Visit note: fixed viewport for an ultra-high-vacuum chamber

The customer builds deposition chambers and needs a window on a CF50 flange, so that operators can watch the process and a camera can measure it. They will take 1,000 a year.

**Fit**
- It bolts to an ISO 3669 CF50 port: 86 mm outside diameter, eight M8 bolts through 8.4 mm holes on a 72.4 mm circle. The port takes a copper gasket 61.7 mm in diameter and 2 mm thick. The standard fixes our sealing profile.
- The port has two leak-check grooves, opposite each other and midway between bolt holes. Helium must reach the gasket's outer edge with the bolts tight, in line with these grooves.
- A shutter runs inside the port, so nothing may stand past our sealing face.
- A 45 mm lens barrel comes up inside the ring of bolt heads. Bolts aside, we have 19 mm outward from the sealing face.

**Performance**
- Clear view at least 36 mm in diameter.
- At least 80% of the light passed from 400 to 1,000 nm.
- Chamber pressure 1e-10 mbar, with the atmosphere outside. Helium leak below 1e-9 mbar l/s.
- It stays on the chamber during bake-out: 300 °C, about once a month for ten years.

**Our side**
We are a vacuum-component maker with general machining, sheet and tube work, presses, welding, brazing, furnaces, grinding, a glass bench and a clean room. Outside firms supply castings, forgings, mouldings, ceramics, optics and coatings.

The designer's answer:

## What the bake and the atmosphere ask

The port fixes the outside diameter, bolt pattern and sealing profile. The window and its mounting are mine to choose. Three loads matter.

- **Atmosphere.** On a window about 47 mm across, 0.1 MPa × π/4 × 47² = 173 N, taken as 175 N, always toward the chamber.
- **Bake.** The brief says 300 °C. I size for 350 °C, because chamber heaters overshoot locally. That is a rise of 330 K, about 120 times in ten years.
- **Gasket.** The bolts must drive a knife edge into copper. The pressure load is small beside that.

For annealed glass under lasting load I allow 7 MPa in tension.

## Getting a window into 19 mm

| Layout | Result at the brief's limits |
|---|---|
| Disc clamped on an elastomer ring | Fluoroelastomer gives out near 200 °C and lets helium through. Fails the 300 °C bake. |
| Glass fused straight into the steel flange | Steel shrinks about 12 ppm/K more than sealing glass. Over some 450 K of cooling that is 0.25 mm on a 47 mm disc, and every bake works the bond. |
| Glass in a thin metal sleeve behind the flange | Sound, but a 10.1 mm sleeve on a 17 mm flange makes 27 mm. Too long. |
| The same sleeve, pointing into the port | Fouls the shutter. |
| Sleeve and glass inside the flange's thickness | 17 mm in all. Chosen. |

The thickness adds up from the back: 0.5 mm of setback to protect the glass, 10.1 mm of sleeve, then 6.4 mm from the weld seat to the sealing face.

## A glass and a metal that shrink together

The sleeve is Kovar, which expands about 5 ppm/K. The glass is a borosilicate sealing grade, Corning 7056, at 5.15 ppm/K, so the seal cools almost free of stress. The parts list files it under borosilicate 3.3, but the grade is what must be ordered. True 3.3 glass expands nearly 2 ppm/K less and would crack. Fused silica is further off still, and the 400 to 1,000 nm band doesn't need it.

The disc is 3.5 mm thick. Taken as freely supported at the middle of its edge, 45.6 mm in diameter, the stress is 1.2 × 0.1 × (22.8/3.5)² = 5 MPa. At 2.5 mm it would be 10 MPa, over the limit.

A plain cylindrical edge would need a gap to fill with glass. I make edge and seat matching cones, 25° from the axis, narrowing toward the chamber. The disc centres itself, the glass and metal touch before fusing, and the atmosphere presses the joint together. The vacuum face is 44 mm across, so the fused rim starts 2 mm outside the 40 mm view.

## Steel outgrows Kovar at every bake

At the neck, 12 ppm/K × 330 K × 41.5 mm = 0.16 mm of difference in diameter. If the flange were rigid, the neck would stretch by 0.4%. At 138 GPa that is about 550 MPa of hoop stress before any bending, against an elastic range (hot plus cold yield) of roughly 575 MPa.

So the flange gives way too. Behind its inner ring stands a thin lip, 0.8 mm thick and 3.5 mm long. It shares the strain with the sleeve's 0.5 mm neck. I estimate section stresses of about 410 MPa in the Kovar and 225 MPa in the steel, against ranges of 575 and 300 MPa. Both should take a small set in the first bake and then cycle elastically. This needs testing. The glass starts 6.6 mm from the weld seat, with the bend of the flare between them.

The back bore is 51 mm, which leaves 1.4 mm round the sleeve's widest point. Steel grows more than Kovar, so the gap opens during a bake.

## A weld that traps no gas

The neck, 41.5 mm outside, enters a 41.6 mm socket in the lip, 0.6 mm deep. The socket's wall is 0.5 mm, as thick as the neck. The atmosphere pushes the neck onto the step.

Welding from the air side would leave the socket's clearance open to the chamber as a slow source of gas. I weld from the vacuum side, and the clearance opens to air. A groove 1 mm deep round the ring narrows the heat path toward the knife edge from 2.3 to 1.3 mm.

## The knife edge and its helium path

The tip lies on 55.9 mm, 0.65 mm below the face. Two such tips leave 1.3 mm for a 2 mm gasket, so each bites 0.35 mm when the flange faces meet. The 20° outer flank pushes copper against the 61.8 mm recess wall.

Two round-bottomed grooves, 2.5 mm wide and 1.5 mm deep, run from the rim into the recess. The gasket's underside sits 1 mm below the face, so the grooves stay open beneath it.

## How the three pieces are made

| Piece | Material | Process | What it asks of the shape |
|---|---|---|---|
| Flange | Stainless steel 304L | Sawn bar, turned in two chuckings; holes, grooves and outer flank milled | Flank milled last, in a spiral, so tool marks run round the seal |
| Sleeve | Kovar | Turned from tube, inside first | One chucking; 0.5 mm wall in neck and flare |
| Window | Borosilicate, grade Corning 7056 | Pressed blank, annealed, ground, lapped, polished | The cone serves as mould draft |

At 1,000 a year, drawing dies for the sleeve aren't justified. 304L resists carbide forming at the weld. Kovar tube and sealing glass are bought in; gasket and bolts belong to the port.

## Fuse first, weld second

1. Clean, degas and oxidise the sleeve.
2. Lay the window in the flare from the air side.
3. Fuse by induction, anneal, and inspect in polarised light.
4. Strip the oxide from the bare metal.
5. Slide the sealed window into the flange from the back, until the neck meets its step.
6. Put a copper heat sink in the neck and weld all round by pulsed TIG, without filler.
7. Leak test, clean, cap and bag.

Fusing after welding would put the whole flange through the glass cycle.

## Check against the brief

| Target | Verdict |
|---|---|
| CF50 port and gasket | Met: 86 mm, eight 8.4 mm holes on 72.4 mm, standard sealing profile |
| Helium path in line with the port's grooves | Met: two grooves, 180° apart, midway between holes |
| Nothing past the sealing face | Met: the knife edge, the highest feature inside the recess, is 0.65 mm below it |
| 19 mm outward | Met: 17 mm |
| View of 36 mm | Met: 40 mm at the ring's bore, the narrowest place, if the weld bead stays outside it |
| 80% of light, 400 to 1,000 nm | To be tested; reflection at two bare faces leaves about 92% |
| 1e-10 mbar; leak below 1e-9 mbar l/s | To be tested, with helium on every unit |
| Atmospheric load | Met by calculation when cold: about 5 MPa in the glass against 7. Bake and leftover seal stresses add to this and are to be tested |
| 300 °C, monthly for ten years | Not shown: fatigue at the weld's corners is to be worked out, then bake cycling tested |

**Weak spots and open points**
- At the weld's sharp corners I estimate local peaks up to 560 MPa in the Kovar and 400 MPa in the steel. The steel figure exceeds its elastic range, so the corners may yield at every bake. Before release I must work out their fatigue life over 120 bakes, and reshape the lip or neck if it falls short. Bake cycling is the first test to run.
- The weld is reached through a 40 mm bore and lies just behind its edge, so the torch must be angled.
- The glass lies 13 mm below the sealing face, which narrows oblique views.
- The window is rated for pressure from the air side only, so venting must not raise the chamber above atmosphere: the glass could burst toward the operators. Before release, the customer's vent line needs a relief valve that, even while passing the full gas supply, keeps the pressure below what bake-cycled units have held in tests from the vacuum side. The model doesn't yet include this valve, and the customer has still to agree to it.
- Heating and cooling should stay within 3 °C a minute until tests show more is safe.
- Fluorine plasma etches the glass. Whether the chamber is cleaned with it is a question for the customer, not yet answered; if so, the window needs a shield or another material. A scratched window or nicked knife edge scraps the whole unit.

design.py (build123d, millimetres) builds the pieces and their assembly, and ends with product, the parts list, where each made piece names the folder of its shop programs. Its other words: joins: how the copies of a body hold; order: each copy with the way it comes from, and how far; part_of: the larger machine; yearly: how many are made in a year; spec: the ratings, loads, sizes and flows of such a product.

FILE: design.py
"""CF50 zero-length viewport: a glass disc fused into a Kovar sleeve that is welded into a knife-edge flange."""
from math import cos, radians, tan
from build123d import *

# Flange; its sealing face and bolt pattern have the sizes of ISO 3669 CF50
FLANGE_D, FLANGE_T, RIM_CHAMFER, EDGE_BREAK = 86, 17, 0.6, 0.2
BOLTS, BOLT_CIRCLE, BOLT_D, BOLT_CHAMFER = 8, 72.4, 8.4, 0.4
BOLT_START = 180 / BOLTS                # the leak grooves lie midway between holes
RECESS_D = 61.8
KNIFE_D, KNIFE_DEPTH, FLOOR_DEPTH = 55.9, 0.65, 1.2
OUTER_FLANK, INNER_FLANK = 20, 30       # degrees from the face, and from the axis
ROOT_R = 0.5                            # blends flank and wall, just under the squeezed gasket
LEAK_W, LEAK_DEPTH, LEAK_ANGLES = 2.5, 1.5, (0, 180)

# The flange's inner ring; the relief groove round it keeps the weld's heat from the knife edge
VIEW_D, RING_D, RING_DEPTH = 40, 48, 3.5        # the depth runs from the sealing face to the ring's back
RING_BEVEL, RING_CHAMFER = 4, 0.3       # the ring rises toward its bore
RELIEF_W = 1
RELIEF_DEPTH = 1

# Weld lip: a thin tube behind the ring. It shares the strain of a 350 C bake with the sleeve's neck,
# so that both settle in the first bake and stay elastic after it
BORE_D = 51                             # the room round lip and sleeve, open to the air
LIP_BORE, LIP_WALL, LIP_L, LIP_FILLET = 41, 0.8, 3.5, 0.5
SOCKET_L, WELD_PLAY = 0.6, 0.1          # a step in the lip's end locates the sleeve

# Sleeve
NECK_BORE, WALL = 40.5, 0.5             # the thin wall bends and spares the glass
FLARE, FLARE_R = 25, 2                  # degrees from the axis, and the bend's inner radius
MOUTH_Z = 0.5                           # sleeve and glass end this far inside the back face

# Window
GLASS_GRADE = "Corning 7056 sealing glass, 5.15 ppm/K"      # expands like Kovar
SEAT_D = 44                             # its vacuum face: the fused rim lies 2 outside the view
GLASS_T, GLASS_CHAMFER = 3.5, 0.3       # 5 MPa at most under 1 bar

KNIFE_Z = FLANGE_T - KNIFE_DEPTH
FLOOR_Z = FLANGE_T - FLOOR_DEPTH
ROOT_Z = KNIFE_Z - (RECESS_D - KNIFE_D) / 2 * tan(radians(OUTER_FLANK))
FLOOR_D = KNIFE_D - 2 * (KNIFE_Z - FLOOR_Z) * tan(radians(INNER_FLANK))
LEAK_L = (FLANGE_D - RECESS_D) / 2 + ROOT_R
RELIEF_R = (RING_D + RELIEF_W) / 2
RING_Z = FLANGE_T - RING_DEPTH
CREST_D = VIEW_D + 2 * RING_CHAMFER
CREST_Z = FLOOR_Z + (RING_D - CREST_D) / 2 * tan(radians(RING_BEVEL))
LIP_D = LIP_BORE + 2 * LIP_WALL
LIP_Z = RING_Z - LIP_L
WELD_Z = LIP_Z + SOCKET_L
NECK_D = NECK_BORE + 2 * WALL
SOCKET_D = NECK_D + WELD_PLAY
TAPER = 2 * tan(radians(FLARE))         # diameter gained in a millimetre of flare
MOUTH_D = SEAT_D + TAPER * GLASS_T
RIM_D = MOUTH_D + 2 * WALL / cos(radians(FLARE)) - TAPER * EDGE_BREAK
INNER_BEND_Z = MOUTH_Z + (MOUTH_D - NECK_BORE) / TAPER
OUTER_BEND_Z = INNER_BEND_Z + WALL * tan(radians(FLARE / 2))
GLASS_D = MOUTH_D - TAPER * GLASS_CHAMFER
GLASS_EDGE = ((GLASS_D - 2 * GLASS_CHAMFER, 0), (GLASS_D, GLASS_CHAMFER), (SEAT_D, GLASS_T))


def half_section(*corners):
    """Corners of a round piece, from (diameter, z) to (radius, z)."""
    return [(d / 2, z) for d, z in corners]


def corner(section, d, z):
    return section.vertices().sort_by_distance((d / 2, z))[0]


def make_flange():
    with BuildPart() as flange:
        with BuildSketch():
            Circle(FLANGE_D / 2)
        extrude(amount=FLANGE_T)
        chamfer(flange.edges().filter_by(GeomType.CIRCLE), RIM_CHAMFER)
        Hole(VIEW_D / 2)
        # bevelled ring, knife edge and gasket recess
        with BuildSketch(Plane.XZ) as recess:
            Polygon(*half_section(
                (VIEW_D, CREST_Z - RING_CHAMFER), (CREST_D, CREST_Z), (RING_D, FLOOR_Z), (FLOOR_D, FLOOR_Z),
                (KNIFE_D, KNIFE_Z), (RECESS_D, ROOT_Z), (RECESS_D, FLANGE_T - EDGE_BREAK),
                (RECESS_D + 2 * EDGE_BREAK, FLANGE_T), (VIEW_D, FLANGE_T)), align=None)
            fillet(corner(recess, RECESS_D, ROOT_Z), ROOT_R)
        revolve(axis=Axis.Z, mode=Mode.SUBTRACT)
        # relief groove with broken edges
        with BuildSketch(Plane.XZ):
            with Locations((RELIEF_R, FLOOR_Z)):
                Rectangle(RELIEF_W, 2 * RELIEF_DEPTH)
                RegularPolygon(RELIEF_W / 2 + EDGE_BREAK, 4)
        revolve(axis=Axis.Z, mode=Mode.SUBTRACT)
        # back bore, weld lip and socket
        with BuildSketch(Plane.XZ) as back:
            Polygon(*half_section(
                (0, 0), (BORE_D + 2 * EDGE_BREAK, 0), (BORE_D, EDGE_BREAK), (BORE_D, RING_Z), (LIP_D, RING_Z),
                (LIP_D, LIP_Z), (SOCKET_D, LIP_Z), (SOCKET_D, WELD_Z), (LIP_BORE, WELD_Z), (LIP_BORE, RING_Z),
                (0, RING_Z)), align=None)
            fillet([corner(back, d, RING_Z) for d in (LIP_D, BORE_D)], LIP_FILLET)
        revolve(axis=Axis.Z, mode=Mode.SUBTRACT)
        # M8 clearance holes, chamfered on both faces
        with Locations(Plane.XY.offset(FLANGE_T), Plane.XY.reverse()):
            with PolarLocations(BOLT_CIRCLE / 2, BOLTS, BOLT_START):
                CounterSinkHole(BOLT_D / 2, BOLT_D / 2 + BOLT_CHAMFER, counter_sink_angle=90)
        # round-bottomed leak grooves with broken edges lead helium to the gasket
        with BuildSketch(*[Plane.YZ.rotated((0, 0, a)).offset(FLANGE_D / 2) for a in LEAK_ANGLES]):
            with Locations((0, FLANGE_T)):
                SlotOverall(2 * LEAK_DEPTH, LEAK_W, rotation=90)
                RegularPolygon(LEAK_W / 2 + EDGE_BREAK, 4)
        extrude(amount=-LEAK_L, mode=Mode.SUBTRACT)
    return flange.part


def make_sleeve():
    with BuildPart() as sleeve:
        # neck, and the flare that seats the glass
        with BuildSketch(Plane.XZ) as wall:
            Polygon(*half_section(
                (MOUTH_D, MOUTH_Z), (RIM_D, MOUTH_Z), (RIM_D, MOUTH_Z + EDGE_BREAK), (NECK_D, OUTER_BEND_Z),
                (NECK_D, WELD_Z), (NECK_BORE, WELD_Z), (NECK_BORE, INNER_BEND_Z)), align=None)
            fillet(corner(wall, NECK_D, OUTER_BEND_Z), FLARE_R)
            fillet(corner(wall, NECK_BORE, INNER_BEND_Z), FLARE_R + WALL)
        revolve(axis=Axis.Z)
    return sleeve.part


def make_window():
    with BuildPart() as window:
        # the edge is a cone: it lies in the flare without a gap, and the air presses it in
        with BuildSketch(Plane.XZ):
            Polygon(*half_section((0, 0), *GLASS_EDGE, (0, GLASS_T)), align=None)
        revolve(axis=Axis.Z)
    return window.part


if __name__ == "__main__":
    flange, sleeve, window = make_flange(), make_sleeve(), make_window()
    assembly = Compound(children=[
        Location((0, 0, 0)) * flange,  # Flange-1
        Location((0, 0, 0)) * sleeve,  # Sleeve-1
        Location((0, 0, MOUTH_Z)) * window,  # Window-1
    ])

product = {
    "name": "CF50 vacuum viewport",
    "yearly": 1000,
    "part_of": "ultra-high-vacuum chamber",     # the gasket and the eight M8 bolts belong to its port
    "pieces": {
        "Flange": {"folder": "flange", "material": "stainless steel 304L", "finish": "stainless steel"},
        # Bright bare Kovar, with a dark oxide band under the glass
        "Sleeve": {"folder": "sleeve", "material": "nickel alloy Kovar", "finish": "bright steel"},
        "Window": {"folder": "window", "material": "borosilicate glass 3.3", "grade": GLASS_GRADE, "finish": "clear"},
    },
    "joins": [
        # A glass-to-metal seal: the glass is fused to the oxidised Kovar by induction and annealed
        ["Window-1", "Sleeve-1", "weld"],
        # Pulsed TIG all round from the vacuum side, without filler; a copper heat sink in the neck guards the glass
        ["Sleeve-1", "Flange-1", "weld"],
    ],
    "order": [
        {"group": "sealed window", "steps": [
            {"put": ["Sleeve-1"]},
            {"put": ["Window-1"], "from": [0, 0, -1], "travel": FLANGE_T}]},
        {"put": ["Flange-1"]},
        {"put": ["@sealed window"], "from": [0, 0, -1], "travel": FLANGE_T + 3},
    ],
    "spec": {
        "mates": [["Flange-1", "CF50 flange", [0, 0, FLANGE_T], [0, 0, 1]]],
        "size": [FLANGE_D, FLANGE_D, FLANGE_T], "grams": 470,
        "vacuum": ["Flange-1", "Sleeve-1", "Window-1"], "mbar": 1e-10, "bar": 1,     # from the air side only
        "bake_c": 350, "range_c": [-20, 350],
        "loads": [{"on": "Window-1", "newtons": 175, "way": [0, 0, 1]}],    # the atmosphere on the glass
    },
}
